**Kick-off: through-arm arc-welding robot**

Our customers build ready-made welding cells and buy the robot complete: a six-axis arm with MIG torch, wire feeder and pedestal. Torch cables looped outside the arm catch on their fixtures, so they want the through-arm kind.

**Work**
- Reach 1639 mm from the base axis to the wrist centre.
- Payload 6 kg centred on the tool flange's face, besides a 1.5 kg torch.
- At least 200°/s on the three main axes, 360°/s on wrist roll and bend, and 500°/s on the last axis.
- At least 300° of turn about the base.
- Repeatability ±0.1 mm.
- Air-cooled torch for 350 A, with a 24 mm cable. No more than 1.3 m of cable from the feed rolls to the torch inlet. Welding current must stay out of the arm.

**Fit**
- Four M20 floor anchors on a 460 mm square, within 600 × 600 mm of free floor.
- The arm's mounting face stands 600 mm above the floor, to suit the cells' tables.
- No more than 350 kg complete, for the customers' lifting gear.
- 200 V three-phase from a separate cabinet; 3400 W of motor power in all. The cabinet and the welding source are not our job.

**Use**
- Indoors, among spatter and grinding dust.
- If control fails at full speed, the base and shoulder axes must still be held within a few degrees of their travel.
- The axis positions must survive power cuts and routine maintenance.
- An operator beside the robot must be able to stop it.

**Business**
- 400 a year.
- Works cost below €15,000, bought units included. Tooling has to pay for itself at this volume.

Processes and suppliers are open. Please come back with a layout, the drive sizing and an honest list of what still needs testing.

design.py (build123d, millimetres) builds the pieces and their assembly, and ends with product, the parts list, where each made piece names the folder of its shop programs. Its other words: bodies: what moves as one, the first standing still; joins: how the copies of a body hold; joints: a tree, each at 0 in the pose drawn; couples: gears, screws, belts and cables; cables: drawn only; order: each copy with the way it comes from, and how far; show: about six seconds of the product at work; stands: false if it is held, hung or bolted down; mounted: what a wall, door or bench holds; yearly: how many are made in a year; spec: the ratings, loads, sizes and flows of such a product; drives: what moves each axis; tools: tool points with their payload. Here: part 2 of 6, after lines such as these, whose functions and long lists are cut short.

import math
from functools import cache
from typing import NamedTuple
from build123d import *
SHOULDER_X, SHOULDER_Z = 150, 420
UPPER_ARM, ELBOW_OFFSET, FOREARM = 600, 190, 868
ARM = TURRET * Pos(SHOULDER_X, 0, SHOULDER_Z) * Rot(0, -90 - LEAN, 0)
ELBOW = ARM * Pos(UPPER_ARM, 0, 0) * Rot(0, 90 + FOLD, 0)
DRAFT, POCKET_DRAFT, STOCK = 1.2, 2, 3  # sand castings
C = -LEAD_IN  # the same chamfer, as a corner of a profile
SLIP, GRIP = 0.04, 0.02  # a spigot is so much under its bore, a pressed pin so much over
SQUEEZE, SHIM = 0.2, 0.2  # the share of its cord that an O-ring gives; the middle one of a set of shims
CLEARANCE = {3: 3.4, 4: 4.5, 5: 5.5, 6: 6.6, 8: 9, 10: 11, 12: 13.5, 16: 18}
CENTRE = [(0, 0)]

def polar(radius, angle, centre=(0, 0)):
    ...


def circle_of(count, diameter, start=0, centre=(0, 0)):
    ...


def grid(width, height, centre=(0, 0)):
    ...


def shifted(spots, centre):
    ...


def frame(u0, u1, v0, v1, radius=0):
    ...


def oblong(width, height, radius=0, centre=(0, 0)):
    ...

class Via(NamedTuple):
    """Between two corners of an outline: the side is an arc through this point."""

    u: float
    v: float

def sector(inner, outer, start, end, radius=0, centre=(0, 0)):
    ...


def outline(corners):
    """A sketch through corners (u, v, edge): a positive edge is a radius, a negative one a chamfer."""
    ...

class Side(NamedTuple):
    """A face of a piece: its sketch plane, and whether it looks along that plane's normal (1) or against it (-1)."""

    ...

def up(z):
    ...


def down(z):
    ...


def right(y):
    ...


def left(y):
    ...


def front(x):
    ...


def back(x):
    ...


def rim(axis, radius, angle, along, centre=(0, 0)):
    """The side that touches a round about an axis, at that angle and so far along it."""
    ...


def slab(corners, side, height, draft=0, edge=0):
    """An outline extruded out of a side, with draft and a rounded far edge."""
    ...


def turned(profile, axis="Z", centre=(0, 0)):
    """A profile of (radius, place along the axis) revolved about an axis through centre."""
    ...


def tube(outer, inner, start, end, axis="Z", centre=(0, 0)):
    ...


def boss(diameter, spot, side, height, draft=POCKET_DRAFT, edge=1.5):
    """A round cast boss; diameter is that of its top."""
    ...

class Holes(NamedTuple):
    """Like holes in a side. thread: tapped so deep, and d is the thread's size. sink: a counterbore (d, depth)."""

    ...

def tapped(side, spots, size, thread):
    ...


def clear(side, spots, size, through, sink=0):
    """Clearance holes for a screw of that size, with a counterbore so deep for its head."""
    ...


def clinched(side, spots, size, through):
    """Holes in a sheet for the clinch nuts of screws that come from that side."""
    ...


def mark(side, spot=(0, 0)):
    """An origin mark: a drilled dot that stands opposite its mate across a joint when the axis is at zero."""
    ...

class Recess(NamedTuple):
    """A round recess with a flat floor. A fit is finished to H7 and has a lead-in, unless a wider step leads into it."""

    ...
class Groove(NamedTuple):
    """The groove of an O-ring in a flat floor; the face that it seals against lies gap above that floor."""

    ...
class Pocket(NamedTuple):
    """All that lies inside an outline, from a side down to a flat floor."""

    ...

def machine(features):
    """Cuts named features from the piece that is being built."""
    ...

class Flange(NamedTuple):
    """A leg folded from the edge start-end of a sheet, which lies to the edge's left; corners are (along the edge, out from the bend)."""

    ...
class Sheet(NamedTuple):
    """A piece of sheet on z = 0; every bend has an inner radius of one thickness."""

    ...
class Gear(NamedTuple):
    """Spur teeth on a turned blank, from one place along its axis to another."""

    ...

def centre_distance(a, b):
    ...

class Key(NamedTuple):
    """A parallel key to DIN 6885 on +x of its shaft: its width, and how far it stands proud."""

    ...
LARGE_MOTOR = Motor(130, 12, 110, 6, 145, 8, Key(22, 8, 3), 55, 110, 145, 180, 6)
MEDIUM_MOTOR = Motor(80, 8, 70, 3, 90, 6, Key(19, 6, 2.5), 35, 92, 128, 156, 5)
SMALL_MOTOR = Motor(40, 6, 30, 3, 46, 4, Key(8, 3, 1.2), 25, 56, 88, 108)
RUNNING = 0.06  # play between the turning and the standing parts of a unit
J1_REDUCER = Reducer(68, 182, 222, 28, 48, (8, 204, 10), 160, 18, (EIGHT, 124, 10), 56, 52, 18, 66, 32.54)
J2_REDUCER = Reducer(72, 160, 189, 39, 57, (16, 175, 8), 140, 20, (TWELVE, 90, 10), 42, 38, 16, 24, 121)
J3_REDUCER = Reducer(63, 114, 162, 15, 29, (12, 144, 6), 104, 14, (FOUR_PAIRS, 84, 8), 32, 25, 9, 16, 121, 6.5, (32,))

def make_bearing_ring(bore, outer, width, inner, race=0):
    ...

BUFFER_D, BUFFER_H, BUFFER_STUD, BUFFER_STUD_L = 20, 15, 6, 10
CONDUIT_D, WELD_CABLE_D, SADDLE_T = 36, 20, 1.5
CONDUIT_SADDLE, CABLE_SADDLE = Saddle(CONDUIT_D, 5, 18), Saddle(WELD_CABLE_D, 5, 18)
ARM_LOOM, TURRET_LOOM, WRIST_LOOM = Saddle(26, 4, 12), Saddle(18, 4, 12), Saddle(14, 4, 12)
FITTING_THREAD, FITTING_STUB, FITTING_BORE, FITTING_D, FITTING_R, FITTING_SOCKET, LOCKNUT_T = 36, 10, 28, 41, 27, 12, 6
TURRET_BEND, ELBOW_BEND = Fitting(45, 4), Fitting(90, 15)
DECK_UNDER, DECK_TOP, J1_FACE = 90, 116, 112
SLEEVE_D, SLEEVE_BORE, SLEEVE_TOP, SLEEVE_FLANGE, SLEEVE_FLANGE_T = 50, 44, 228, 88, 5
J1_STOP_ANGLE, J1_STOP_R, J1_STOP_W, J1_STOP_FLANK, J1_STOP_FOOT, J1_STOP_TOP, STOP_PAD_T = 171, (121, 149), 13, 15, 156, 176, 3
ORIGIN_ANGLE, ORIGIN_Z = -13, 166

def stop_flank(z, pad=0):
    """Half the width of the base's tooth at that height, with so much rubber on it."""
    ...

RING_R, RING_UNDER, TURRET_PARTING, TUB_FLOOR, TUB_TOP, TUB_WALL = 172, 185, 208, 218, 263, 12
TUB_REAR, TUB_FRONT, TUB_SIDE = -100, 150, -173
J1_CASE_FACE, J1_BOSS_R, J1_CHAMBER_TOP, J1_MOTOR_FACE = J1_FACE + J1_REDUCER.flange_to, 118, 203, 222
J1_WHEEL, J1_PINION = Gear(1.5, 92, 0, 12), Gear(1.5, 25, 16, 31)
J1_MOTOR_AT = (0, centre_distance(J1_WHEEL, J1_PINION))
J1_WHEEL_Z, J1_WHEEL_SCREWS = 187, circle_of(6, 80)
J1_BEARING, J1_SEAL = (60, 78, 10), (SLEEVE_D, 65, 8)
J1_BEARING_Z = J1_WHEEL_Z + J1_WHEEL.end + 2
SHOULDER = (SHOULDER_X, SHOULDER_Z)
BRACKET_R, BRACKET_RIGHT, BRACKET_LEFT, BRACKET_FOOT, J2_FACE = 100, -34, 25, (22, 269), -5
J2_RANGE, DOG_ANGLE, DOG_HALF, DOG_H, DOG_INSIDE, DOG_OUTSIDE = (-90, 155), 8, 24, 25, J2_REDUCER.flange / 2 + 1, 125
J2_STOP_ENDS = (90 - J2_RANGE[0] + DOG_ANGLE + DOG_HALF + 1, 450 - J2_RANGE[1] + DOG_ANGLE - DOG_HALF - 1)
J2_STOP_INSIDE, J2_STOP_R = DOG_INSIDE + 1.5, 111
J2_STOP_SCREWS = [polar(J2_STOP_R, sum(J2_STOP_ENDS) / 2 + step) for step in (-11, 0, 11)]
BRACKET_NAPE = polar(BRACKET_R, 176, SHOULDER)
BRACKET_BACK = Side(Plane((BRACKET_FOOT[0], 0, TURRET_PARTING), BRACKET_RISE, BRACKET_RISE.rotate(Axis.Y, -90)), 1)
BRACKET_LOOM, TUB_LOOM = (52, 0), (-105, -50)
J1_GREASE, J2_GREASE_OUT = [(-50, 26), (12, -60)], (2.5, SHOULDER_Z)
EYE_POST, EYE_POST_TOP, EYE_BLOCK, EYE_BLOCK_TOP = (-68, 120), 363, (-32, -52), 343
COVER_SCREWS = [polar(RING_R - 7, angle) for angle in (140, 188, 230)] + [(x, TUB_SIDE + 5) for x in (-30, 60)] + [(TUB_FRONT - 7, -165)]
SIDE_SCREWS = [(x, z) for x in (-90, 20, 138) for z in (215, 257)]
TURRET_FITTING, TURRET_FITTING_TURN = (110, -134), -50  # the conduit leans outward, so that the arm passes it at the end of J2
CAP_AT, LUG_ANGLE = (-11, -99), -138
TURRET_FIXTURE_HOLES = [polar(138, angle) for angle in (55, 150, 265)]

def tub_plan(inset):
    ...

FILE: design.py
def j1_tooth(z):
    """The plan of the turret's tooth at that height. Its flanks lie flat on the pad of the base's tooth."""
    gap = math.radians(180 - J1_STOP_ANGLE)
    half = lambda r: (r * math.sin(gap) - stop_flank(z, STOP_PAD_T)) / math.cos(gap)
    root, tip = J1_BOSS_R - 4, J1_STOP_R[1] + (z - RING_UNDER) * math.tan(math.radians(DRAFT))
    return [(-tip, -half(tip), 2), (-root, -half(root)), (-root, half(root)), (-tip, half(tip), 2)]


TURRET_FEATURES = {
    "Case face": Recess(down(J1_CASE_FACE - STOCK), 2 * J1_BOSS_R + 2, STOCK),
    "Case seat": Recess(down(J1_CASE_FACE), J1_REDUCER.body, 21, True),
    "Gear chamber": Recess(down(J1_CASE_FACE + 21), 152, J1_CHAMBER_TOP - J1_CASE_FACE - 21),
    "Bearing seat": Recess(down(J1_CHAMBER_TOP), J1_BEARING[1], J1_BEARING_Z + J1_BEARING[2] - J1_CHAMBER_TOP, True),
    "Bearing relief": Recess(down(J1_BEARING_Z + J1_BEARING[2]), 73, 1),
    "Seal seat": Recess(down(J1_BEARING_Z + J1_BEARING[2] + 1), J1_SEAL[1], J1_SEAL[2], True),
    "Way of the sleeve": Recess(down(J1_BEARING_Z + J1_BEARING[2] + 1 + J1_SEAL[2]), SLEEVE_D + 4, 8),
    "Case screws": tapped(down(J1_CASE_FACE), J1_REDUCER.case_spots, 10, 19),
    "Fixture holes": Holes(down(TURRET_PARTING - 4), TURRET_FIXTURE_HOLES, 8.5, TUB_FLOOR - TURRET_PARTING + 5),
    "J1 motor pad": Pocket(up(J1_MOTOR_FACE + STOCK), oblong(98, 98, 32, J1_MOTOR_AT), STOCK),
    "J1 motor pilot": Recess(up(J1_MOTOR_FACE), MEDIUM_MOTOR.pilot, MEDIUM_MOTOR.pilot_h + 1, True, [J1_MOTOR_AT]),
    "Groove under the J1 motor": Groove(up(J1_MOTOR_FACE - MEDIUM_MOTOR.pilot_h - 1), J1_MOTOR_AT, 1),
    "J1 grease ports": Holes(up(TUB_FLOOR), J1_GREASE, 6, TUB_FLOOR - J1_CHAMBER_TOP + 1, 10),
    "Harness screws in the tub": tapped(up(TUB_FLOOR), ARM_LOOM.spots(TUB_LOOM, 90), 4, 7),
    "Harness screws in the bracket": tapped(BRACKET_BACK, TURRET_LOOM.spots(BRACKET_LOOM), 4, 7),
    "Pinion chamber": Recess(up(J1_MOTOR_FACE), 44, J1_MOTOR_FACE - J1_CASE_FACE - 21, spots=[J1_MOTOR_AT]),
    "J1 motor screws": tapped(up(J1_MOTOR_FACE), shifted(MEDIUM_MOTOR.bolts, J1_MOTOR_AT), 6, 10),
    "Eyebolt seat on the post": Recess(up(EYE_POST_TOP + STOCK), 36, STOCK, spots=[EYE_POST]),
    "Eyebolt thread in the post": tapped(up(EYE_POST_TOP), [EYE_POST], 10, 21),
    "Eyebolt seat on the block": Recess(up(EYE_BLOCK_TOP + STOCK), 28, STOCK, spots=[EYE_BLOCK]),
    "Eyebolt thread in the block": tapped(up(EYE_BLOCK_TOP), [EYE_BLOCK], 10, 21),
    "Side face": Pocket(right(TUB_SIDE - STOCK - 1), frame(TUB_REAR - 5, TUB_FRONT + 5, TURRET_PARTING - 5, TUB_TOP + 5), STOCK + 1),
    "Side window": Pocket(right(TUB_SIDE), frame(-78, 126, 224, 248, 8), 15),
    "Side cover screws": tapped(right(TUB_SIDE), SIDE_SCREWS, 4, 7),
    "Bracket face": Recess(right(BRACKET_RIGHT - 14), 2 * DOG_OUTSIDE + 6, 14, spots=[SHOULDER]),
    "Room for the J2 case": Recess(right(BRACKET_RIGHT), J2_REDUCER.body + 6, J2_FACE - 6 - BRACKET_RIGHT, spots=[SHOULDER]),
    "J2 carrier seat": Recess(right(J2_FACE - 6), J2_REDUCER.hub, 6, True, [SHOULDER]),
    "Groove under the J2 carrier": Groove(right(J2_FACE), SHOULDER),
    "Stop screws": tapped(right(BRACKET_RIGHT), shifted(J2_STOP_SCREWS, SHOULDER), 12, 21),
    "J2 motor face": Recess(left(BRACKET_LEFT + 9), 190, 9, spots=[SHOULDER]),
    "J2 motor pilot": Recess(left(BRACKET_LEFT), LARGE_MOTOR.pilot, 7, True, [SHOULDER]),
    "Groove under the J2 motor": Groove(left(BRACKET_LEFT - 7), SHOULDER, 1),
    "J2 grease outlet": Holes(front(SHOULDER_X + BRACKET_R + 1), [J2_GREASE_OUT], 8, BRACKET_R - 22, 13),
    "Way of the J2 input gear": Recess(left(BRACKET_LEFT - 7), 50, BRACKET_LEFT - 6 - J2_FACE, spots=[SHOULDER]),
    "J2 carrier screws": clear(left(BRACKET_LEFT - 7), shifted(J2_REDUCER.hub_spots, SHOULDER), 10, BRACKET_LEFT - 7 - J2_FACE, 11),
    "J2 motor screws": tapped(left(BRACKET_LEFT), shifted(LARGE_MOTOR.bolts, SHOULDER), 8, 16),
    "Cover screws": tapped(up(TUB_TOP), COVER_SCREWS, 4, 9),
    "Hole in the lug": Holes(up(TURRET_PARTING + 7), [polar(RING_R + 7, LUG_ANGLE)], 5, 19),
    "J1 origin mark": mark(rim("Z", RING_R - 0.7, ORIGIN_ANGLE, RING_UNDER + 6)),
    "J2 origin mark": mark(up(SHOULDER_Z + BRACKET_R), (SHOULDER_X, BRACKET_RIGHT + 6)),
}


@cache
def turret_skin():
    """The turret as it leaves the mould: a tub on a skirt, with the shoulder bracket standing in it."""
    parting, rise = TURRET_PARTING, SHOULDER_Z + BRACKET_R + 34
    under, lug = J1_CASE_FACE - STOCK, [polar(RING_R - 8, LUG_ANGLE - 15), (*polar(RING_R + 20, LUG_ANGLE), 10), polar(RING_R - 8, LUG_ANGLE + 15)]
    with BuildPart() as bracket:
        add(slab([*[(x, parting) for x in BRACKET_FOOT], polar(BRACKET_R, 2, SHOULDER), Via(SHOULDER_X, SHOULDER_Z + BRACKET_R), BRACKET_NAPE], left(-50), 100))
        add(slab(frame(SHOULDER_X + 36, SHOULDER_X + 54, -50, 14), up(SHOULDER_Z + 70), 41, 3))  # tab on the crown
        add(slab([(BRACKET_RIGHT - 10, parting), (BRACKET_LEFT + 10, parting), (BRACKET_LEFT + 2, rise), (BRACKET_RIGHT - 2, rise)], front(0), 300), mode=Mode.INTERSECT)
    with BuildPart() as turret:
        add(slab(tub_plan(0), up(parting), TUB_TOP - parting, DRAFT))
        add(slab(tub_plan(TUB_WALL), down(TUB_TOP), TUB_TOP - TUB_FLOOR, POCKET_DRAFT, 3), mode=Mode.SUBTRACT)
        add(turned([(0, parting), (RING_R, parting), (RING_R - 1, RING_UNDER, 2), (RING_R - 11, RING_UNDER, 2), (RING_R - 13, parting - 3, 4), (J1_BOSS_R + 1, parting - 3, 6), (J1_BOSS_R - 1, under), (87, under), (86, J1_CASE_FACE + 18), (73, J1_CASE_FACE + 18), (72, J1_CHAMBER_TOP - STOCK), (0, J1_CHAMBER_TOP - STOCK)]))
        add(slab(frame(-RING_R + 8, -J1_BOSS_R + 6, -17, 17), down(parting - 1), parting - 1 - RING_UNDER - 1, POCKET_DRAFT, 2))  # root of the J1 stop's tooth
        loft([up(z).plane.location * outline(j1_tooth(z)) for z in (J1_CASE_FACE + 1, parting - 1)], ruled=True)
        add(slab(lug, up(parting), 7, 20))
        add(slab(lug, down(parting), 11, 20))
        add(boss(14, polar(RING_R - 2, 163), up(parting), 42, edge=5))  # rib
        add(boss(70, (0, 0), up(TUB_FLOOR - 1), 8))
        add(slab(oblong(82, 82, 10, J1_MOTOR_AT), up(TUB_FLOOR - 1), J1_MOTOR_FACE + 3 - TUB_FLOOR, POCKET_DRAFT))
        add(bracket.part)
        add(boss(28, EYE_POST, up(TUB_FLOOR - 1), EYE_POST_TOP + 3 - TUB_FLOOR, DRAFT))
        add(slab(oblong(44, 38, 8, EYE_BLOCK), up(TUB_FLOOR - 1), EYE_BLOCK_TOP + 3 - TUB_FLOOR, DRAFT, 2))
        add(slab([(-20, TUB_FLOOR - 1), (46, TUB_FLOOR - 1), (46, EYE_BLOCK_TOP - 3), (-14, EYE_BLOCK_TOP - 70)], left(-50), 20) & slab([(-47, TUB_FLOOR - 1), (-32, TUB_FLOOR - 1), (-35.5, 370), (-43.5, 370)], front(-30), 90))  # gusset
    return turret.part


@cache
def turret_room():
    """The cored seat of the J2 reducer, and the pockets between the bracket's ribs."""
    face = BRACKET_RIGHT - 14
    with BuildPart() as room:
        add(turned([(0, face), (81, face), (80, J2_FACE - 9, 2), (67, J2_FACE - 9), (66.5, J2_FACE - STOCK, 2), (0, J2_FACE - STOCK)], "Y", SHOULDER))
        for x0, x1, z1 in ((49, 100, 310), (112, 150, 296), (186, 244, 302)):
            add(slab(frame(x0, x1, TUB_FLOOR + 12, z1, 9), left(face), BRACKET_LEFT - 6 - face, POCKET_DRAFT, 4))
    return room.part


def make_turret():
    with BuildPart() as turret:
        add(turret_skin())
        add(turret_room(), mode=Mode.SUBTRACT)
        machine(TURRET_FEATURES)
    return turret.part


COVER_R = RING_R - 1.5
TURRET_COVER_SHEET = Sheet(3, [(TUB_REAR + 1, TUB_SIDE, 5), (TUB_FRONT - 1.5, TUB_SIDE, 5), (TUB_FRONT - 1.5, -50, 3), (-6, -50, 3), (-6, -75, 3), (-58, -75, 3), (-58, 98, 3), (-90, 98, 6), (*polar(COVER_R, 123), 3), Via(-COVER_R, 0), (TUB_REAR + 1, -math.sqrt(COVER_R**2 - (TUB_REAR + 1) ** 2))], {
    "Screws": clear(up(3), COVER_SCREWS, 4, 3),
    "Spare conduit port": tapped(up(3), [CAP_AT], 22, 5),
    "Conduit port": Holes(up(3), [TURRET_FITTING], FITTING_THREAD + 0.4, 3),
})
TURRET_SIDE_SHEET = Sheet(2, frame(TUB_REAR + 2, TUB_FRONT - 3, TURRET_PARTING + 1, TUB_TOP + 1, 3), {"Screws": clear(up(2), SIDE_SCREWS, 4, 2)})


def make_turret_cover():
    return TURRET_COVER_SHEET.part()


def make_turret_side_cover():
    return TURRET_SIDE_SHEET.part()


def stop_end(radius, k):
    """Where an end of the stop block, a buffer's height behind the dog's flank, crosses that radius."""
    return polar(radius, J2_STOP_ENDS[k] + (1, -1)[k] * math.degrees(math.asin(BUFFER_H / radius)))


J2_STOP_PLAN = [(*stop_end(DOG_OUTSIDE, 0), 2), Via(*polar(DOG_OUTSIDE, sum(J2_STOP_ENDS) / 2)), (*stop_end(DOG_OUTSIDE, 1), 2), (*stop_end(J2_STOP_INSIDE, 1), 2), Via(*polar(J2_STOP_INSIDE, sum(J2_STOP_ENDS) / 2)), (*stop_end(J2_STOP_INSIDE, 0), 2)]
BUFFER_SIDES = [Side(Plane((*stop_end(J2_STOP_R + 1, k), DOG_H / 2), (0, 0, 1), (*polar(1, end + (-90, 90)[k]), 0)), 1) for k, end in enumerate(J2_STOP_ENDS)]
J2_STOP_FEATURES = {"Screws": clear(up(DOG_H), J2_STOP_SCREWS, 12, DOG_H, 12.5), **{f"Buffer thread {k}": tapped(side, CENTRE, BUFFER_STUD, BUFFER_STUD_L + 1.5) for k, side in enumerate(BUFFER_SIDES, 1)}}


def make_stop_block():
    with BuildPart() as block:
        extrude(outline(J2_STOP_PLAN), amount=DOG_H)
        machine(J2_STOP_FEATURES)
    return block.part


def make_port_cap():
    with BuildPart() as cap:
        add(turned([(8, -6), (11, -6, C), (11, 0), (19, 0), (19, 24, 2), (13, 24), (13, 20), (0, 20), (0, 16), (8, 16)]))
    return cap.part


J1_WHEEL_BORE = J1_BEARING[0] + SLIP  # it passes over the seat of the bearing
J1_WHEEL_PROFILE = [(J1_WHEEL_BORE / 2, 0, C), (J1_WHEEL.tip, 0, C), (J1_WHEEL.tip, J1_WHEEL.end, C), (32.5, J1_WHEEL.end, 0.6), (32.5, J1_WHEEL.end + 2), (J1_WHEEL_BORE / 2, J1_WHEEL.end + 2, C)]
J1_WHEEL_FEATURES = {"Screws": clear(up(J1_WHEEL.end), J1_WHEEL_SCREWS, 5, J1_WHEEL.end, 5.5)}
J1_PINION_LIFT, J1_PINION_HUB = 6, 16
J1_PINION_PROFILE = [(MEDIUM_MOTOR.key.shaft / 2, 0, C), (J1_PINION_HUB, 0, C), (J1_PINION_HUB, J1_PINION.start, 0.6), (J1_PINION.tip, J1_PINION.start, C), (J1_PINION.tip, J1_PINION.end, C), (MEDIUM_MOTOR.key.shaft / 2, J1_PINION.end, C)]
J1_PINION_FEATURES = {"Set screw": tapped(left(J1_PINION_HUB), [(0, 8)], 5, 9)}
J1_SUN_FLANGE = J1_WHEEL_Z - J1_FACE
J1_SUN_TAPS = Holes(up(J1_SUN_FLANGE), J1_WHEEL_SCREWS, 5, 7, 6.5)


def make_j1_wheel():
    with BuildPart() as wheel:
        add(turned(J1_WHEEL_PROFILE))
        machine(J1_WHEEL_FEATURES)
        add(J1_WHEEL.gaps(), mode=Mode.SUBTRACT)
    return wheel.part


def make_j1_pinion():
    with BuildPart() as pinion:
        add(turned(J1_PINION_PROFILE))
        add(J1_PINION.gaps(), mode=Mode.SUBTRACT)
        add(MEDIUM_MOTOR.key.keyway(0, J1_PINION.end), mode=Mode.SUBTRACT)
        machine(J1_PINION_FEATURES)
    return pinion.part


def make_j1_sun():
    """The hollow input gear of the J1 reducer."""
    g, top, r = J1_REDUCER, J1_BEARING_Z + J1_BEARING[2] - J1_FACE, (J1_BEARING[0] + GRIP) / 2
    with BuildPart() as sun:
        add(turned([(26, g.length - 20), (g.bore / 2 - RUNNING / 2, g.length - 20), (g.bore / 2 - RUNNING / 2, g.length - 9.4), (g.sun / 2, g.length - 9.4), (g.sun / 2, J1_SUN_FLANGE - 6), (48, J1_SUN_FLANGE - 6), (48, J1_SUN_FLANGE), (r, J1_SUN_FLANGE), (r, top, C), (26, top)]))
        machine({"Threads": J1_SUN_TAPS})
    return sun.part


# ================================================================ upper arm
ARM_INNER, ARM_FLOOR, ARM_SHOULDER, ARM_OUTER = -82, -92, -113, -132
ARM_FRONT_EDGE = [(8, -76), (300, -27), (600, -79)]  # three points of each flank's arc
ARM_REAR_EDGE = [(-30, 68), (300, 101), (600, 72)]
ARM_CHAMFER, ARM_WALL = 15, 26
J2_HUB_R, J2_CASE_FACE = 110, J2_FACE - J2_REDUCER.flange_to
J3_FACE = -56
J3_HUB_R, J3_CASE_FACE, J3_RING, J3_CAP, J3_CAP_R = 81, J3_FACE - J3_REDUCER.flange_to, -100, -137, 55
ELBOW_AXIS = (UPPER_ARM, 0)
ARM_BOSSES = [(100, 85), (128, -33), (440, 86), (412, -26)]
ARM_COVER_T, ARM_COVER_SCREWS = 3, [(143, 64), (146, 0), (372, 69), (368, 5)]
ARM_SADDLES = [((110, 22), 7), ((426, 30), -7)]
GREASE_J2, GREASE_J3 = (-45, -20), (UPPER_ARM + 10, 2)
# Under its cover the arm is a closed box, through which the conduit runs.
ARM_BACK, TUNNEL_FLOOR, TUNNEL_ROOF, ROOF_SPAN, TUNNEL_SPAN, BACK_SPAN = -76, -87, -126, (130, 412), (76, 470), (86, 454)
J2_ROOM, J3_ROOM, CLAMP_SCREWS = J2_REDUCER.body - 4, J3_REDUCER.body - 4, [(86, 58), (92, 3)]
NECK_FROM, NECK_RAMP, NECK = 486, 2, [(448, ARM_OUTER - 3), (490, ARM_SHOULDER + 2, 80), (556, J3_RING + 2, 80), (640, J3_RING + 3), (640, ARM_OUTER - 3)]  # solid, where the flanks fall to the ring


def flank(edge, inset, x):
    """The point at x of an arc that lies inset from a flank (a positive inset is toward the rear)."""
    arc = Edge.make_three_point_arc(*edge)
    return x, arc.arc_center.Y + math.sqrt((arc.radius + inset) ** 2 - (x - arc.arc_center.X) ** 2)


def arm_band(inset, start, end, radius=0, skew=0):
    """The plan of the arm between two places, inset from both flanks."""
    a, b, c = [flank(ARM_FRONT_EDGE, inset, x) for x in (start + skew, (start + end) / 2, end)]
    d, e, f = [flank(ARM_REAR_EDGE, -inset, x) for x in (end, (start + end) / 2, start - skew)]
    return [(*a, radius), Via(*b), (*c, radius), (*d, radius), Via(*e), (*f, radius)]


def arm_loft(*levels):
    with BuildPart() as body:
        loft([right(y).plane.location * outline(plan) for y, plan in levels], ruled=True)
    return body.part


def round_the_dog(radius):
    """A disc with a notch where the dog stays standing."""
    start, end = DOG_ANGLE - DOG_HALF, DOG_ANGLE + DOG_HALF
    return [(*polar(DOG_INSIDE, start), 1), Via(*polar(DOG_INSIDE, DOG_ANGLE)), (*polar(DOG_INSIDE, end), 1), (*polar(radius, end), 11), Via(*polar(radius, DOG_ANGLE + 90)), polar(radius, DOG_ANGLE + 180), Via(*polar(radius, DOG_ANGLE + 270)), (*polar(radius, start), 11)]


ARM_FEATURES = {
    "Top of the dog": Pocket(left(J2_CASE_FACE + DOG_H + STOCK + 1), frame(60, DOG_OUTSIDE + 15, -55, 85), STOCK + 1),
    "J2 case face": Pocket(left(J2_CASE_FACE + DOG_H + 1), round_the_dog(DOG_OUTSIDE + 14), DOG_H + 1),
    "J2 case seat": Recess(left(J2_CASE_FACE), J2_REDUCER.body, 11, True),
    "Room for the J2 case": Recess(left(J2_CASE_FACE - 11), J2_ROOM, 7.5),
    "J2 case screws": tapped(left(J2_CASE_FACE), J2_REDUCER.case_spots, 8, 15),
    "J3 case face": Recess(left(ARM_INNER), J3_REDUCER.flange + 4, ARM_INNER - J3_CASE_FACE, spots=[ELBOW_AXIS]),
    "J3 case seat": Recess(left(J3_CASE_FACE), J3_REDUCER.body, 11, True, [ELBOW_AXIS]),
    "Room for the J3 case": Recess(left(J3_CASE_FACE - 11), J3_ROOM, 27, spots=[ELBOW_AXIS]),
    "J3 case screws": tapped(left(J3_CASE_FACE), shifted(J3_REDUCER.case_spots, ELBOW_AXIS), 6, 17),
    "Cover face": Pocket(right(ARM_OUTER - STOCK), frame(-40, 500, -100, 120), STOCK),
    "Cover screws": tapped(right(ARM_OUTER), ARM_COVER_SCREWS, 6, 12),
    "Saddle screws": tapped(right(TUNNEL_FLOOR), [spot for at, angle in ARM_SADDLES for spot in CONDUIT_SADDLE.spots(at, angle)], 5, 13),
    "J2 grease port": tapped(right(ARM_FLOOR), [GREASE_J2], 6, 12),
    "J3 grease port": tapped(right(J3_CAP), [GREASE_J3], 5, 11),
    "J2 origin mark": mark(left(J2_CASE_FACE + DOG_H), (BRACKET_R + 4, 0)),
    "J3 origin mark": mark(rim("Y", J3_HUB_R, 90, ARM_FLOOR, ELBOW_AXIS)),
}


@cache
def arm_skin():
    """A bowed beam between the shoulder's disc and the cap over the elbow's reducer, open at both ends."""
    top = ARM_OUTER - 2
    with BuildPart() as beam:
        add(arm_loft((ARM_INNER, arm_band(0, -14, UPPER_ARM, 6, 19)), (ARM_SHOULDER, arm_band(1.5, -10, UPPER_ARM - 2, 6, 19)), (top, arm_band(ARM_CHAMFER + 1.5, 42, UPPER_ARM - 4, 6, 15))))
        for start, end, ramp in ((-60, ROOF_SPAN[0], 0), (ROOF_SPAN[1], NECK_FROM, NECK_RAMP)):
            add(arm_loft(*[(y, arm_band(ARM_WALL + inset, start + inset, end - inset + ramp * (ARM_FLOOR - y))) for y, inset in ((top - 1, 0), (ARM_FLOOR - 4, 2), (ARM_FLOOR, 5))]), mode=Mode.SUBTRACT)
        add(slab(NECK, up(-100), 220), mode=Mode.SUBTRACT)
    with BuildPart() as arm:
        add(beam.part)
        add(arm_loft((ARM_INNER, arm_band(1, *BACK_SPAN, 8)), (ARM_BACK, arm_band(3, BACK_SPAN[0] + 2, BACK_SPAN[1] - 6, 8))))
        add(turned([(0, ARM_FLOOR), (J2_HUB_R - 1, ARM_FLOOR, 3), (J2_HUB_R, ARM_INNER), (J2_HUB_R - 1, J2_CASE_FACE + STOCK), (J2_ROOM / 2 - 2, J2_CASE_FACE + STOCK), (J2_ROOM / 2 - STOCK, ARM_INNER, 3), (0, ARM_INNER)], "Y"))
        add(turned([(0, J3_CAP), (J3_CAP_R, J3_CAP, 2), (62, J3_CAP + 11, 4), (63.5, J3_RING, 4), (J3_HUB_R - 0.5, J3_RING, 2), (J3_HUB_R + 0.5, ARM_INNER), (0, ARM_INNER)], "Y", ELBOW_AXIS))
        add(slab(sector(J3_HUB_R - 6, J3_HUB_R + 2.5, 3, 21, 1, ELBOW_AXIS), right(ARM_INNER), ARM_INNER - J3_RING + 1, POCKET_DRAFT))  # pad on the ring
        add(slab(sector(DOG_INSIDE - STOCK - 1, DOG_OUTSIDE + 1, DOG_ANGLE - DOG_HALF - 2, DOG_ANGLE + DOG_HALF + 2, 3), left(ARM_INNER), J2_CASE_FACE + DOG_H + 2 - ARM_INNER, DRAFT))
        add([boss(22, spot, right(ARM_INNER), 42, 4, 3) for spot in ARM_BOSSES])
    return arm.part


@cache
def arm_room():
    """The cored hollow of the cap."""
    r = J3_ROOM / 2 - STOCK
    return turned([(0, J3_CAP + 9), (r, J3_CAP + 9, 4), (r + 1, ARM_INNER + 5), (0, ARM_INNER + 5)], "Y", ELBOW_AXIS)


@cache
def arm_tunnel():
    """The cored way of the conduit, between the posts of the cover's screws."""
    start, end = TUNNEL_SPAN
    with BuildPart() as tunnel:
        add(arm_loft(*[(y, arm_band(ARM_WALL + 4 + inset, start + short, end - short)) for y, inset, short in ((TUNNEL_FLOOR, 1, 14), (TUNNEL_FLOOR - 4, 0, 0), (TUNNEL_ROOF + 3, 0, 0), (TUNNEL_ROOF, 3, 3))]))
        for (x, z), side in zip(ARM_COVER_SCREWS, 2 * [1, -1]):
            add(slab(frame(x - 8.5, x + 8.5, *sorted((z - 8.5 * side, z + 25 * side)), 4), right(ARM_INNER), ARM_INNER - ARM_OUTER), mode=Mode.SUBTRACT)
    return tunnel.part


def make_upper_arm():
    with BuildPart() as arm:
        add(arm_skin())
        add([arm_room(), arm_tunnel()], mode=Mode.SUBTRACT)
        machine(ARM_FEATURES)
    return arm.part


CLAMP_T, LOWER_CLAMP = 3, ((52, 22), 6)
ARM_COVER_END = 410
COVER_FRONT_EDGE, COVER_REAR_EDGE = [[flank(edge, side * (ARM_CHAMFER + 2), x) for x in (70 + 8 * side, 250, ARM_COVER_END)] for edge, side in ((ARM_FRONT_EDGE, 1), (ARM_REAR_EDGE, -1))]
COVER_LEG = Flange((ARM_COVER_END, -8), (ARM_COVER_END, 64), 35, [(0, 0), (72, 0), (72, 44, 8), (0, 44, 8)])
COVER_LEG_SIDE, COVER_LEG_SADDLE = Side(COVER_LEG.face(ARM_COVER_T, ARM_COVER_T), 1), (42, 30)
ARM_COVER_SHEET = Sheet(ARM_COVER_T, [(*COVER_FRONT_EDGE[0], 6), Via(*COVER_FRONT_EDGE[1]), (*COVER_FRONT_EDGE[2], 3), (*COVER_REAR_EDGE[2], 6), Via(*COVER_REAR_EDGE[1]), (*COVER_REAR_EDGE[0], 6)], {
    "Screws": clear(up(ARM_COVER_T), ARM_COVER_SCREWS, 6, ARM_COVER_T),
    "Clamp plate screws": tapped(up(ARM_COVER_T), CLAMP_SCREWS, 4, ARM_COVER_T + 2),
    "Saddle nuts": clinched(COVER_LEG_SIDE, CABLE_SADDLE.spots(COVER_LEG_SADDLE, 90), 5, ARM_COVER_T),
}, (COVER_LEG,))
CLAMP_SHEET = Sheet(CLAMP_T, [(36, -22, 8), (160, -12, 8), (156, 76, 8), (26, 62, 8)], {
    "Screws": clear(up(CLAMP_T), ARM_COVER_SCREWS[:2], 6, CLAMP_T),
    "Small screws": clear(up(CLAMP_T), CLAMP_SCREWS, 4, CLAMP_T),
    "Saddle nuts": clinched(up(CLAMP_T), CABLE_SADDLE.spots(*LOWER_CLAMP), 5, CLAMP_T),
})
ARM_COVER_PLACE, CLAMP_PLACE = ARM * right(ARM_OUTER).at(), ARM * right(ARM_OUTER - ARM_COVER_T).at()


def make_arm_cover():
    return ARM_COVER_SHEET.part()


def make_clamp_plate():
    return CLAMP_SHEET.part()


# ================================================================ elbow and J4 drive
ELBOW_RIGHT, ELBOW_LEFT, ELBOW_BOSS, ELBOW_BOSS_R, ELBOW_WALL = -68, 22, -70, 82, 8
ELBOW_REAR, ELBOW_TOP, ELBOW_UNDER, ELBOW_FRONT = -122, 78, -64, 136
J3_MOTOR_FACE = -26
ROLL_AXIS = (0, ELBOW_OFFSET)
DRUM_D, HUB_REAR, DRUM_FRONT, ROLL_BORE = 148, 88, 213, 50
J4_BEARING, J4_BEARING_X = (55, 120, 15), 178  # crossed-roller bearing with mounting holes
J4_FRONT_SEAL, J4_REAR_SEAL = (110, 130, 12), (55, 68, 8)
# The J4 pinion is split, and springs twist its halves against both flanks of the gear with 18 N m at the axis, more than the weight of forearm, torch and payload asks.
# So neither the backlash nor the run-out of the hardened teeth reaches the wire.
J4_GEAR, J4_PINION, J4_SCISSOR = Gear(1.5, 60, 60, 74), Gear(1.5, 34, 7, 16), Gear(1.5, 34, 0, 5.5)
SPRING_WIRE, SPRING_D, SPRING_COILS, SPRING_FREE, SPRING_FITTED, SPRING_R, SPRING_TRAVEL, SPRING_ANGLES = 1.2, 6, 6, 15.2, 12, 16.5, 0.25, range(30, 360, 60)
J4_MOTOR_ANGLE, J4_MOTOR_FACE, J4_HEAD_L, J4_HEAD_PILOT, J4_HEAD_RATIO, J4_HEAD_KEY = -24, 146, 46, 55, 40, Key(16, 5, 2)
J4_HEAD_FLANGE, J4_HEAD_FLANGE_T, J4_HEAD_BODY, J4_HEAD_BOLTS, J4_HEAD_RING, J4_LOBE = 60, 8, 54, 70, (J4_HEAD_PILOT, 1.5), 43
J4_INNER_SCREWS, J4_OUTER_SCREWS = circle_of(8, 65), circle_of(8, 105, J4_MOTOR_ANGLE)  # the outer hole over the pinion stays empty
J4_MOTOR_AT = polar(centre_distance(J4_GEAR, J4_PINION), J4_MOTOR_ANGLE, ROLL_AXIS)
BUSH_L, BUSH_D, WEAR_SLEEVE, J3_GREASE_OUT = 11, J4_REAR_SEAL[1] - 0.1, (J4_FRONT_SEAL[0] + 0.56, J4_FRONT_SEAL[0] - 2 * GRIP, 13), (0, -49)

J4_HEAD_SCREWS, J4_HEAD_GLAND = circle_of(4, J4_HEAD_BOLTS, J4_MOTOR_ANGLE + 45, J4_MOTOR_AT), (1 - SQUEEZE) * J4_HEAD_RING[1]
# A liner parts the torch cable from the wrist's leads all along the roll bore
LINER_D, LINER_BORE, LINER_L, LINER_LIP, LINER_SCREW_AT = 34, 30, 480, 3, 6.5
J4_MARK_Y, J4_MARK_LUG = -81, (16, 14)  # a lug on each side of the joint bears an origin mark
ELBOW_PLAN = [(ELBOW_REAR - STOCK, ELBOW_UNDER, 4), (-20, ELBOW_UNDER), (68, -40), (ELBOW_FRONT + 4, 44, 12), (ELBOW_FRONT + 2, 163), (86, 163, 12), Via(36, 126), (2, ELBOW_TOP + STOCK, 8), (ELBOW_REAR - STOCK, ELBOW_TOP + STOCK, 4)]
ELBOW_HOLLOW = [(ELBOW_REAR + 12, ELBOW_UNDER + 9, 6), (-40, ELBOW_UNDER + 9, 8), Via(0, -70), (58, -36, 8), (ELBOW_FRONT - 12, 46, 10), (ELBOW_FRONT - 12, 104, 8), (120, 130, 8), (76, 130, 10), (22, ELBOW_TOP - 18, 20), (ELBOW_REAR + 12, ELBOW_TOP - 18, 6)]
ELBOW_BOSSES, ELBOW_PAD, ELBOW_STUDS = [(52, 96), (126, 15)], (104, 150), [(-106, -34), (-88, -34)]
LAMP_AT, SIDE_PLATE_AT, SIDE_PLATE_ANGLE = (-92, 40), (95, 73), 47
SIDE_PLATE_SCREWS = circle_of(4, 60, SIDE_PLATE_ANGLE + 45, SIDE_PLATE_AT)
ELBOW_COVER_SCREWS = [(-115, 69), (-115, -57), (10, 72), (72, 137), (112, 137.5), (130, 50), (66, -38)]
REAR_COVER_AT, REAR_COVER, REAR_COVER_T = (-23, 7), (86, 138), 12
REAR_COVER_SCREWS = grid(68, 120)
ELBOW_FITTING, CONDUIT_BRACKET_SCREWS = (-8, 68), [(-40, 104), (-4, 104)]
BRACKET_SCREWS = grid(70, 40, (-68, -18))
HUB_EAR = (28, ELBOW_OFFSET + 27)
HUB_PAD_HOLES = [(side * y, z) for y, z in ((10, ELBOW_OFFSET + 48), HUB_EAR) for side in (-1, 1)]


def tangent_square(size, radius):
    return [(*polar(size / math.sqrt(2), J4_MOTOR_ANGLE + 45 + 90 * k, J4_MOTOR_AT), radius) for k in range(4)]


ELBOW_FEATURES = {
    "J3 boss": Recess(right(ELBOW_BOSS - STOCK - 1), 2 * ELBOW_BOSS_R + 2, STOCK + 1),
    "J3 carrier seat": Recess(right(ELBOW_BOSS), J3_REDUCER.hub, J3_FACE - ELBOW_BOSS, True),
    "Way of the J3 input gear": Recess(right(J3_FACE), 40, J3_MOTOR_FACE - J3_FACE + 4),
    "Groove under the J3 carrier": Groove(right(J3_FACE)),
    "J3 dowel": J3_REDUCER.dowel_holes._replace(side=right(J3_FACE), d=J3_REDUCER.hub_bolts[2] - GRIP),
    "J3 origin mark": mark(right(ELBOW_RIGHT), (-ELBOW_BOSS_R - 8, 0)),
    "J4 origin mark": mark(right(J4_MARK_Y), (DRUM_FRONT - 6, ELBOW_OFFSET)),
    "J3 grease outlet": Holes(down(-ELBOW_BOSS_R - 1), [J3_GREASE_OUT], 6, ELBOW_BOSS_R - 17, 11),
    "Side window": Recess(right(ELBOW_RIGHT - 1), 34, ELBOW_WALL + 3, spots=[SIDE_PLATE_AT]),
    "Side plate screws": tapped(right(ELBOW_RIGHT), SIDE_PLATE_SCREWS, 4, 10),
    "Lamp thread": tapped(right(ELBOW_RIGHT), [LAMP_AT], 22, ELBOW_WALL + 2),
    "Accessory threads": tapped(right(ARM_INNER + 2), ELBOW_BOSSES, 6, 12),
    "Accessory thread in the pad": tapped(right(ELBOW_RIGHT - 4), [ELBOW_PAD], 6, 12),
    "Threads for a cable clip": tapped(right(ELBOW_RIGHT - 3), ELBOW_STUDS, 4, ELBOW_WALL + 5),
    "Cover face": Pocket(left(ELBOW_LEFT + STOCK), [(-150, -110), (165, -110), (165, 110, 10.5), (126, 110), (126, 144, 10.5), (82, 144), (82, 190, 10.5), (-150, 190)], STOCK),
    "J3 motor face": Recess(left(J3_MOTOR_FACE + 4), 114, 4),
    "J3 motor pilot": Recess(left(J3_MOTOR_FACE), MEDIUM_MOTOR.pilot, 4, True),
    "Groove under the J3 motor": Groove(left(J3_MOTOR_FACE - 4), gap=1),
    "J3 carrier screws": Holes(left(J3_MOTOR_FACE), J3_REDUCER.hub_spots, CLEARANCE[8], J3_MOTOR_FACE - J3_FACE + 0.5, sink=(16, 11.5)),
    "J3 motor screws": tapped(left(J3_MOTOR_FACE), MEDIUM_MOTOR.bolts, 6, 15),
    "Cover screws": tapped(left(ELBOW_LEFT), ELBOW_COVER_SCREWS, 4, 9),
    "Drum face": Recess(front(DRUM_FRONT + 6), DRUM_D + 12, 6, spots=[ROLL_AXIS]),
    "Front seal seat": Recess(front(DRUM_FRONT), J4_FRONT_SEAL[1], J4_FRONT_SEAL[2] + 2, True, [ROLL_AXIS]),
    "J4 bearing seat": Recess(front(DRUM_FRONT - J4_FRONT_SEAL[2] - 2), J4_BEARING[1], DRUM_FRONT - J4_FRONT_SEAL[2] - 2 - J4_BEARING_X, True, [ROLL_AXIS]),
    "Gear chamber": Recess(front(J4_BEARING_X), 95, 20, spots=[ROLL_AXIS]),
    "Room for the gear screws": Recess(front(J4_BEARING_X - 20), 78, 5, spots=[ROLL_AXIS]),
    "J4 bearing screws": tapped(front(J4_BEARING_X), shifted(J4_OUTER_SCREWS[1:], ROLL_AXIS), 5, 13),
    "Conduit face": Pocket(front(ELBOW_FRONT + 5), frame(-78, 16, 30, 113, 8.5), 5),
    "Conduit thread": tapped(front(ELBOW_FRONT), [ELBOW_FITTING], FITTING_THREAD, 16),
    "Conduit bracket screws": tapped(front(ELBOW_FRONT), CONDUIT_BRACKET_SCREWS, 5, 11),
    "Rear face": Pocket(back(ELBOW_REAR - STOCK - 1), frame(ELBOW_RIGHT - 5, ELBOW_LEFT + 8, ELBOW_UNDER - 5, ELBOW_TOP + 8), STOCK + 1),
    "Rear window": Pocket(back(ELBOW_REAR), oblong(52, 96, 9, REAR_COVER_AT), 15),
    "Rear cover screws": tapped(back(ELBOW_REAR), shifted(REAR_COVER_SCREWS, REAR_COVER_AT), 4, 9),
    "Hub face": Recess(back(HUB_REAR - 30), 84, 30, spots=[ROLL_AXIS]),
    "Face of the pad over the hub": Pocket(back(HUB_REAR - 5), frame(-40, 40, ELBOW_OFFSET + 10, ELBOW_OFFSET + 72, 11), 5),
    "Rear seal seat": Recess(back(HUB_REAR), J4_REAR_SEAL[1], J4_REAR_SEAL[2] + BUSH_L, True, [ROLL_AXIS]),
    "Way of the hollow shaft": Recess(back(HUB_REAR + J4_REAR_SEAL[2] + BUSH_L), 60, 48, spots=[ROLL_AXIS]),
    "Threads over the hub": tapped(back(HUB_REAR), HUB_PAD_HOLES, 4, 8),
    "Corners of the J4 motor face": Recess(back(HUB_REAR), 16, J4_MOTOR_FACE - HUB_REAR, spots=circle_of(4, J4_HEAD_BOLTS - 2, J4_MOTOR_ANGLE + 45, J4_MOTOR_AT)),
    "J4 motor face": Pocket(back(HUB_REAR), tangent_square(J4_HEAD_FLANGE + 3, 10.5), J4_MOTOR_FACE - HUB_REAR),
    "Seat of the gearhead O-ring": Recess(back(J4_MOTOR_FACE), J4_HEAD_PILOT + 4, J4_HEAD_GLAND, spots=[J4_MOTOR_AT]),
    "J4 motor pilot": Recess(back(J4_MOTOR_FACE + J4_HEAD_GLAND), J4_HEAD_PILOT, 30 - J4_HEAD_GLAND, True, [J4_MOTOR_AT], stepped=True),
    "Room for the pinion's screw": Recess(back(J4_MOTOR_FACE + 30), 14, 4, spots=[J4_MOTOR_AT]),
    "J4 motor screws": tapped(back(J4_MOTOR_FACE), J4_HEAD_SCREWS, 5, 10),
    "Feeder face": Pocket(up(ELBOW_TOP + 8), frame(ELBOW_REAR - 20, -14, ELBOW_RIGHT - 20, ELBOW_LEFT + 20, 11), 8),
    "Feeder bracket screws": tapped(up(ELBOW_TOP), BRACKET_SCREWS, 6, 13),
    "J4 grease ports": Holes(up(ELBOW_OFFSET + 81), [(166, y) for y in (-10, 10)], 6, 37, 11),
    "Set screw of the bush": Holes(up(ELBOW_OFFSET + 58), [(HUB_REAR + LINER_SCREW_AT, 0)], 4, 28, 26, (5, 17)),
}


@cache
def elbow_skin():
    """Rear box, J3 boss and neck in one flat body, with the roll drum on top; parted through the drum's axis."""
    r = DRUM_D / 2
    with BuildPart() as body:
        add(slab(ELBOW_PLAN, right(0), -ELBOW_RIGHT, DRAFT, 2))
        add(Plane((26, ELBOW_RIGHT, 62), (66, 0, 90), (-90, -110, 66)).location * slab(frame(-2, 150, -60, 60), up(0), 60) & slab(frame(-10, 150, 62, 200), right(0), 80), mode=Mode.SUBTRACT)  # bevel of the neck
        add(slab([(ELBOW_RIGHT - 1, ELBOW_TOP - 11), (ELBOW_RIGHT + 16, ELBOW_TOP + 6), (ELBOW_RIGHT - 1, ELBOW_TOP + 6)], front(ELBOW_REAR + 10), 118), mode=Mode.SUBTRACT)  # bevel of the box
        add(slab(ELBOW_PLAN, left(0), ELBOW_LEFT + 2, DRAFT))
    with BuildPart() as elbow:
        add(body.part)
        add(turned([(0, ELBOW_BOSS - STOCK), (ELBOW_BOSS_R, ELBOW_BOSS - STOCK), (ELBOW_BOSS_R + 1.6, 0), (ELBOW_BOSS_R + 1, ELBOW_LEFT + 2), (0, ELBOW_LEFT + 2)], "Y"))
        add(turned([(0, HUB_REAR - 4), (40, HUB_REAR - 2), (45, 128, 5), (68, 134, 12), (r, 149, 6), (r, DRUM_FRONT + 2), (0, DRUM_FRONT + 5)], "X", ROLL_AXIS))
        for side in (right(0), left(0)):
            add(slab(frame(HUB_REAR - 2, 140, ELBOW_OFFSET, ELBOW_OFFSET + 58, 3), side, 20, POCKET_DRAFT, 2))  # pad over the hub
            add(slab(frame(HUB_REAR - 2, HUB_REAR + 13, HUB_EAR[1] - 7.5, HUB_EAR[1] + 7.5, 4), side, HUB_EAR[0] + 7, POCKET_DRAFT, 2))  # ear
            add(slab(frame(126, 184, ELBOW_OFFSET + 30, ELBOW_OFFSET + 81, 3), side, 20, POCKET_DRAFT, 2))  # pad of the grease port
        add(slab(frame(140, 190, J4_MOTOR_AT[1] - J4_LOBE, J4_MOTOR_AT[1] + J4_LOBE, 9), left(0), J4_MOTOR_AT[0] + J4_LOBE - 3, POCKET_DRAFT, 3))  # lobe round the pinion
        add(slab(oblong(*J4_MARK_LUG, 2, (DRUM_FRONT - 9, ELBOW_OFFSET)), right(-70), -70 - J4_MARK_Y, 5))
        add(boss(20, (109, ELBOW_OFFSET + 27), right(0), 55))
        add(boss(12, (168, ELBOW_OFFSET + 70), right(0), 30))
        add([boss(17, spot, right(0), -ARM_INNER - 2, 3) for spot in ELBOW_BOSSES])
        add(slab([(84, -2), (ELBOW_BOSSES[1][0], 6), (ELBOW_FRONT - 1, 15), (ELBOW_FRONT - 1, 50), (110, 50)], right(0), -ELBOW_RIGHT - 6, POCKET_DRAFT, 2))  # web of the lower boss
        add(boss(22, ELBOW_PAD, right(0), 4 - ELBOW_RIGHT))
        add([boss(9, spot, right(ELBOW_RIGHT + 1), 4, edge=1) for spot in ELBOW_STUDS])
    return elbow.part


@cache
def elbow_room():
    """The wiring room, open to the left."""
    floor = ELBOW_RIGHT + ELBOW_WALL
    with BuildPart() as room:
        add(slab(ELBOW_HOLLOW, right(ELBOW_LEFT + 8), ELBOW_LEFT + 8 - floor, 0.5, 4))
        add(turned([(0, floor - 1), (63, floor - 1), (61, J3_MOTOR_FACE + 2, 3), (0, J3_MOTOR_FACE + 2)], "Y"), mode=Mode.SUBTRACT)
        add(slab(frame(-9, 9, -80, -55), left(floor - 1), J3_GREASE_OUT[1] + 10 - floor), mode=Mode.SUBTRACT)  # rib round the grease outlet
        add(Plane((30, ELBOW_RIGHT + 7, 56), (66, 0, 90), (-90, -110, 66)).location * slab(frame(-30, 150, -60, 60), up(0), 60) & slab(frame(0, 150, 52, 200), right(0), 80), mode=Mode.SUBTRACT)
    return room.part


@cache
def drum_room():
    """The cored bore of the roll drum."""
    return turned([(0, HUB_REAR - 10), (26, HUB_REAR - 10), (26, J4_BEARING_X - 17), (44, J4_BEARING_X - 17), (44, J4_BEARING_X + STOCK), (57, J4_BEARING_X + STOCK), (57, DRUM_FRONT + 10), (0, DRUM_FRONT + 10)], "X", ROLL_AXIS)


def make_elbow():
    with BuildPart() as elbow:
        add(elbow_skin())
        add([elbow_room(), drum_room()], mode=Mode.SUBTRACT)
        machine(ELBOW_FEATURES)
    return elbow.part


FEEDER_SOCKET_AT, FEEDER_SOCKET_SCREWS, GAS_UNION_AT = (0, 32), grid(28, 28), (-16, -6)
REAR_COVER_PLACE = ELBOW * back(ELBOW_REAR).at(*REAR_COVER_AT) * Rot(0, 0, 180)
REAR_COVER_FEATURES = {
    "Socket hole": Recess(up(REAR_COVER_T), 27, REAR_COVER_T + 0.5, spots=[FEEDER_SOCKET_AT]),
    "Socket screws": tapped(up(REAR_COVER_T), shifted(FEEDER_SOCKET_SCREWS, FEEDER_SOCKET_AT), 3, 6),
    "Gas union": Holes(up(REAR_COVER_T), [GAS_UNION_AT], 10, REAR_COVER_T + 4.5, REAR_COVER_T + 2),
    "Threads for a hose clip": Holes(up(REAR_COVER_T), [(12, -16), (30, -16)], 4, 9, 7, (9, 1)),
    "Screws": clear(up(REAR_COVER_T), REAR_COVER_SCREWS, 4, REAR_COVER_T, 5),
}
FEEDER_SOCKET_PLACE = REAR_COVER_PLACE * Pos(*FEEDER_SOCKET_AT, REAR_COVER_T)
FEEDER_SOCKET_HOLES = clear(up(3), FEEDER_SOCKET_SCREWS, 3, 3)


def make_elbow_rear_cover():
    with BuildPart() as cover:
        extrude(outline(oblong(*REAR_COVER, 6)), amount=REAR_COVER_T)
        chamfer(cover.faces().sort_by(Axis.Z)[-1].edges(), 2)
        machine(REAR_COVER_FEATURES)
    return cover.part


def make_feeder_socket():
    """A round 14-pin socket with its plug and strain relief."""
    with BuildPart() as socket:
        add(slab(oblong(37, 37, 3), up(0), 3))
        add(turned([(0, -14), (13, -14), (13, 3), (15, 3), (15, 12), (16.5, 12), (16.5, 30, -1), (14.5, 30), (14.5, 52), (12, 54), (12, 72, -2), (0, 72)]))
        machine({"Screws": FEEDER_SOCKET_HOLES})
    return socket.part


def make_gas_union():
    with BuildPart() as union:
        add(turned([(2.5, -REAR_COVER_T), (5, -REAR_COVER_T, C), (5, 0), (5.5, 0), (5.5, 22, C), (2.5, 22)]))
        add(slab(circle_of(6, 16), up(0), 6))
        add(tube(5, 0, 0, 6), mode=Mode.SUBTRACT)
    return union.part


def make_lamp_body():
    return turned([(0, -26), (10, -26), (10, -12), (11, -12, C), (11, 0), (15, 0), (15, 4, -1), (0, 4)])


def make_lamp_lens():
    return turned([(0, 4), (11.5, 4), (11, 11, 4), (0, 11.5)])


ELBOW_GROMMETS, GROMMET = [(64, 74), (-82, -10)], (32, 26)
ELBOW_COVER_T, ELBOW_LOOM = 2.5, (102, 98)
ELBOW_COVER_SHEET = Sheet(ELBOW_COVER_T, [(ELBOW_REAR + 1, ELBOW_UNDER + 1, 4), (-50, ELBOW_UNDER + 1), Via(0, -80), (70, -46, 8), (ELBOW_FRONT, 42, 10), (ELBOW_FRONT, 100, 6), (125, 108, 6), (125, 143, 11), (66, 143, 8), (6, ELBOW_TOP - 1, 8), (ELBOW_REAR + 1, ELBOW_TOP - 1, 4)], {
    "Screws": clear(down(0), ELBOW_COVER_SCREWS, 4, ELBOW_COVER_T),
    "Motor window": Pocket(up(ELBOW_COVER_T), oblong(84, 84, 6), ELBOW_COVER_T),
    "Grommet holes": Holes(up(ELBOW_COVER_T), ELBOW_GROMMETS, GROMMET[0], ELBOW_COVER_T),
    "Saddle nuts": clinched(down(0), WRIST_LOOM.spots(ELBOW_LOOM, 90), 4, ELBOW_COVER_T),
})
SIDE_PLATE_SHEET = Sheet(2, [(*spot, 4) for spot in circle_of(4, 76, SIDE_PLATE_ANGLE + 45, SIDE_PLATE_AT)], {"Screws": clear(up(2), SIDE_PLATE_SCREWS, 4, 2)})
# The conduit leaves the elbow sideways, along the J3 axis, and stands in a loop outside the arm.
CONDUIT_BRACKET_Z, CONDUIT_SADDLE_AT = ELBOW_FITTING[1] + CONDUIT_D / 2, (ELBOW_FRONT + ELBOW_BEND.neck + FITTING_R, -58)
CONDUIT_ARM = frame(ELBOW_FRONT + 2 * CLAMP_T, CONDUIT_SADDLE_AT[0] + 35, CONDUIT_SADDLE_AT[1] - 10, CONDUIT_SADDLE_AT[1] + 10)
CONDUIT_LEG = Flange(CONDUIT_ARM[3][:2], CONDUIT_ARM[0][:2], 90, [(0, 0), (20, 0), (23, 3), (72, 3, 5), (72, 20, 5), (0, 20, 5)])
CONDUIT_BRACKET_SHEET = Sheet(CLAMP_T, [CONDUIT_ARM[0], *[(x, y, 5) for x, y, _ in CONDUIT_ARM[1:3]], CONDUIT_ARM[3]], {
    "Screws": clear(front(ELBOW_FRONT + CLAMP_T), shifted(CONDUIT_BRACKET_SCREWS, (0, -CONDUIT_BRACKET_Z)), 5, CLAMP_T),
    "Saddle nuts": clinched(down(0), CONDUIT_SADDLE.spots(CONDUIT_SADDLE_AT, 90), 5, CLAMP_T),
}, (CONDUIT_LEG,))
CONDUIT_BRACKET_PLACE = ELBOW * Pos(0, 0, CONDUIT_BRACKET_Z)


def make_elbow_cover():
    return ELBOW_COVER_SHEET.part()


def make_side_plate():
    return SIDE_PLATE_SHEET.part()


def make_conduit_bracket():
    return CONDUIT_BRACKET_SHEET.part()


J4_SHAFT_FROM = J4_BEARING_X - J4_GEAR.end - 4
J4_SHAFT_SEAT = J4_BEARING_X - J4_SHAFT_FROM
J4_SHAFT_PROFILE = [(ROLL_BORE / 2, 0, 1), (J4_REAR_SEAL[0] / 2, 0, -1), (J4_REAR_SEAL[0] / 2, J4_GEAR.start), (J4_GEAR.tip, J4_GEAR.start, C), (J4_GEAR.tip, J4_GEAR.end, C), (37.5, J4_GEAR.end, 1), (37.5, J4_SHAFT_SEAT, C), ((J4_BEARING[0] - SLIP) / 2, J4_SHAFT_SEAT), ((J4_BEARING[0] - SLIP) / 2, J4_SHAFT_SEAT + 4, C), (ROLL_BORE / 2, J4_SHAFT_SEAT + 4, C)]
J4_SHAFT_FEATURES = {"Screws": clear(up(J4_SHAFT_SEAT), J4_INNER_SCREWS, 5, J4_SHAFT_SEAT - J4_GEAR.start)}
J4_PINION_LIFT, J4_PINION_HUB, J4_SCISSOR_BORE = 6, 15, J4_HEAD_KEY.shaft + GRIP + SLIP
J4_HEAD_END = J4_PINION_LIFT + J4_PINION.end + J4_SCISSOR.end + 0.1  # the washer on the shaft's end leaves the scissor gear free to turn
J4_PINION_PROFILE = [(J4_HEAD_KEY.shaft / 2, 0, C), (J4_PINION_HUB, 0, C), (J4_PINION_HUB, J4_PINION.start, 0.6), (J4_PINION.tip, J4_PINION.start, C), (J4_PINION.tip, J4_PINION.end, C), (J4_HEAD_KEY.shaft / 2, J4_PINION.end, C)]
J4_SCISSOR_PROFILE = [(J4_SCISSOR_BORE / 2, 0, -0.3), (J4_SCISSOR.tip, 0, C), (J4_SCISSOR.tip, J4_SCISSOR.end, C), (J4_SCISSOR_BORE / 2, J4_SCISSOR.end, -0.3)]


def spring_pockets(side, way):
    """Each half of the pinion bears on one end of a spring, and has the spring's travel behind the other."""
    plan = frame(SPRING_R - 4.3, SPRING_R + 4.3, *sorted((-way * SPRING_FITTED / 2, way * (SPRING_FITTED / 2 + SPRING_TRAVEL))), 1.6)
    return {f"Spring pocket {k}": Pocket(side, [(*polar(v, angle + 90, polar(u, angle)), r) for u, v, r in plan], SPRING_D / 2 + 0.2) for k, angle in enumerate(SPRING_ANGLES, 1)}


J4_PINION_FEATURES, J4_SCISSOR_FEATURES = spring_pockets(up(J4_PINION.end), 1), spring_pockets(down(0), -1)
J4_INNER_TAPS = Holes(up(J4_BEARING[2]), J4_INNER_SCREWS, 5, J4_BEARING[2] + 1, J4_BEARING[2] + 0.5)
J4_OUTER_HOLES = clear(up(J4_BEARING[2]), J4_OUTER_SCREWS, 5, J4_BEARING[2], 5.4)
J4_HEAD_HOLES = clear(down(-J4_HEAD_FLANGE_T), circle_of(4, J4_HEAD_BOLTS, 45), 5, J4_HEAD_FLANGE_T)
J4_HEAD_TAPS, J4_HEAD_END_TAP = tapped(down(-J4_HEAD_L), SMALL_MOTOR.holes.spots, 4, 8), tapped(up(J4_HEAD_END), CENTRE, 6, 12)


def make_j4_shaft():
    with BuildPart() as shaft:
        add(turned(J4_SHAFT_PROFILE))
        machine(J4_SHAFT_FEATURES)
        add(J4_GEAR.gaps(), mode=Mode.SUBTRACT)
    return shaft.part


BUSH_PROFILE = [(LINER_BORE / 2, 0, 2), (BUSH_D / 2, 0, C), (BUSH_D / 2, BUSH_L, C), (LINER_D / 2 + 0.2, BUSH_L, C), (LINER_D / 2 + 0.2, LINER_LIP), (LINER_BORE / 2, LINER_LIP)]
BUSH_FEATURES = {
    "Way of the leads": Pocket(up(BUSH_L), [(-13, -2, 3.2), (-13, -22, 3.2), Via(0, -25.5), (13, -22, 3.2), (13, -2, 3.2)], BUSH_L + 0.5),
    "Way of the set screw": Holes(left(BUSH_D / 2), [(0, LINER_SCREW_AT)], 4.2, (BUSH_D - LINER_D) / 2 + 1),
}


def make_cable_bush():
    """The rounded mouth of the roll bore, which holds the liner and lets the leads in beside it."""
    with BuildPart() as bush:
        add(turned(BUSH_PROFILE))
        machine(BUSH_FEATURES)
    return bush.part


def make_cable_liner():
    with BuildPart() as liner:
        with BuildSketch():
            Circle(LINER_D / 2)
            Circle(LINER_BORE / 2, mode=Mode.SUBTRACT)
        extrude(amount=LINER_L)
    return liner.part


def make_j4_scissor_gear():
    with BuildPart() as gear:
        add(turned(J4_SCISSOR_PROFILE))
        add(J4_SCISSOR.gaps(), mode=Mode.SUBTRACT)
        machine(J4_SCISSOR_FEATURES)
    return gear.part


@cache
def make_scissor_spring():
    with BuildPart() as spring:
        add(tube(SPRING_D, SPRING_D - 2 * SPRING_WIRE, 0, SPRING_FITTED))
    return spring.part


def make_j4_pinion():
    with BuildPart() as pinion:
        add(turned(J4_PINION_PROFILE))
        add(J4_PINION.gaps(), mode=Mode.SUBTRACT)
        add(J4_HEAD_KEY.keyway(0, J4_PINION.end), mode=Mode.SUBTRACT)
        machine(J4_PINION_FEATURES)
    return pinion.part


def make_j4_bearing_inner():
    with BuildPart() as ring:
        add(make_bearing_ring(*J4_BEARING, True, 82))
        machine({"Threads": J4_INNER_TAPS})
    return ring.part


def make_j4_bearing_outer():
    with BuildPart() as ring:
        add(make_bearing_ring(*J4_BEARING, False, 82))
        machine({"Screws": J4_OUTER_HOLES})
    return ring.part


def make_gearhead_case():
    m, rear = SMALL_MOTOR, -J4_HEAD_L
    with BuildPart() as case:
        add(slab(oblong(J4_HEAD_FLANGE, J4_HEAD_FLANGE, 5), down(0), J4_HEAD_FLANGE_T))
        add(turned([(0, rear), (J4_HEAD_BODY / 2, rear, C), (J4_HEAD_BODY / 2, 0), ((J4_HEAD_PILOT - GRIP) / 2, 0), ((J4_HEAD_PILOT - GRIP) / 2, 5, C), (0, 5)]))
        add(turned([(0, 5), (12 + RUNNING / 2, 5), (12 + RUNNING / 2, -8), (m.pilot / 2, -8), (m.pilot / 2, rear), (0, rear)]), mode=Mode.SUBTRACT)
        machine({"Screws": J4_HEAD_HOLES, "Motor screws": J4_HEAD_TAPS})
    return case.part
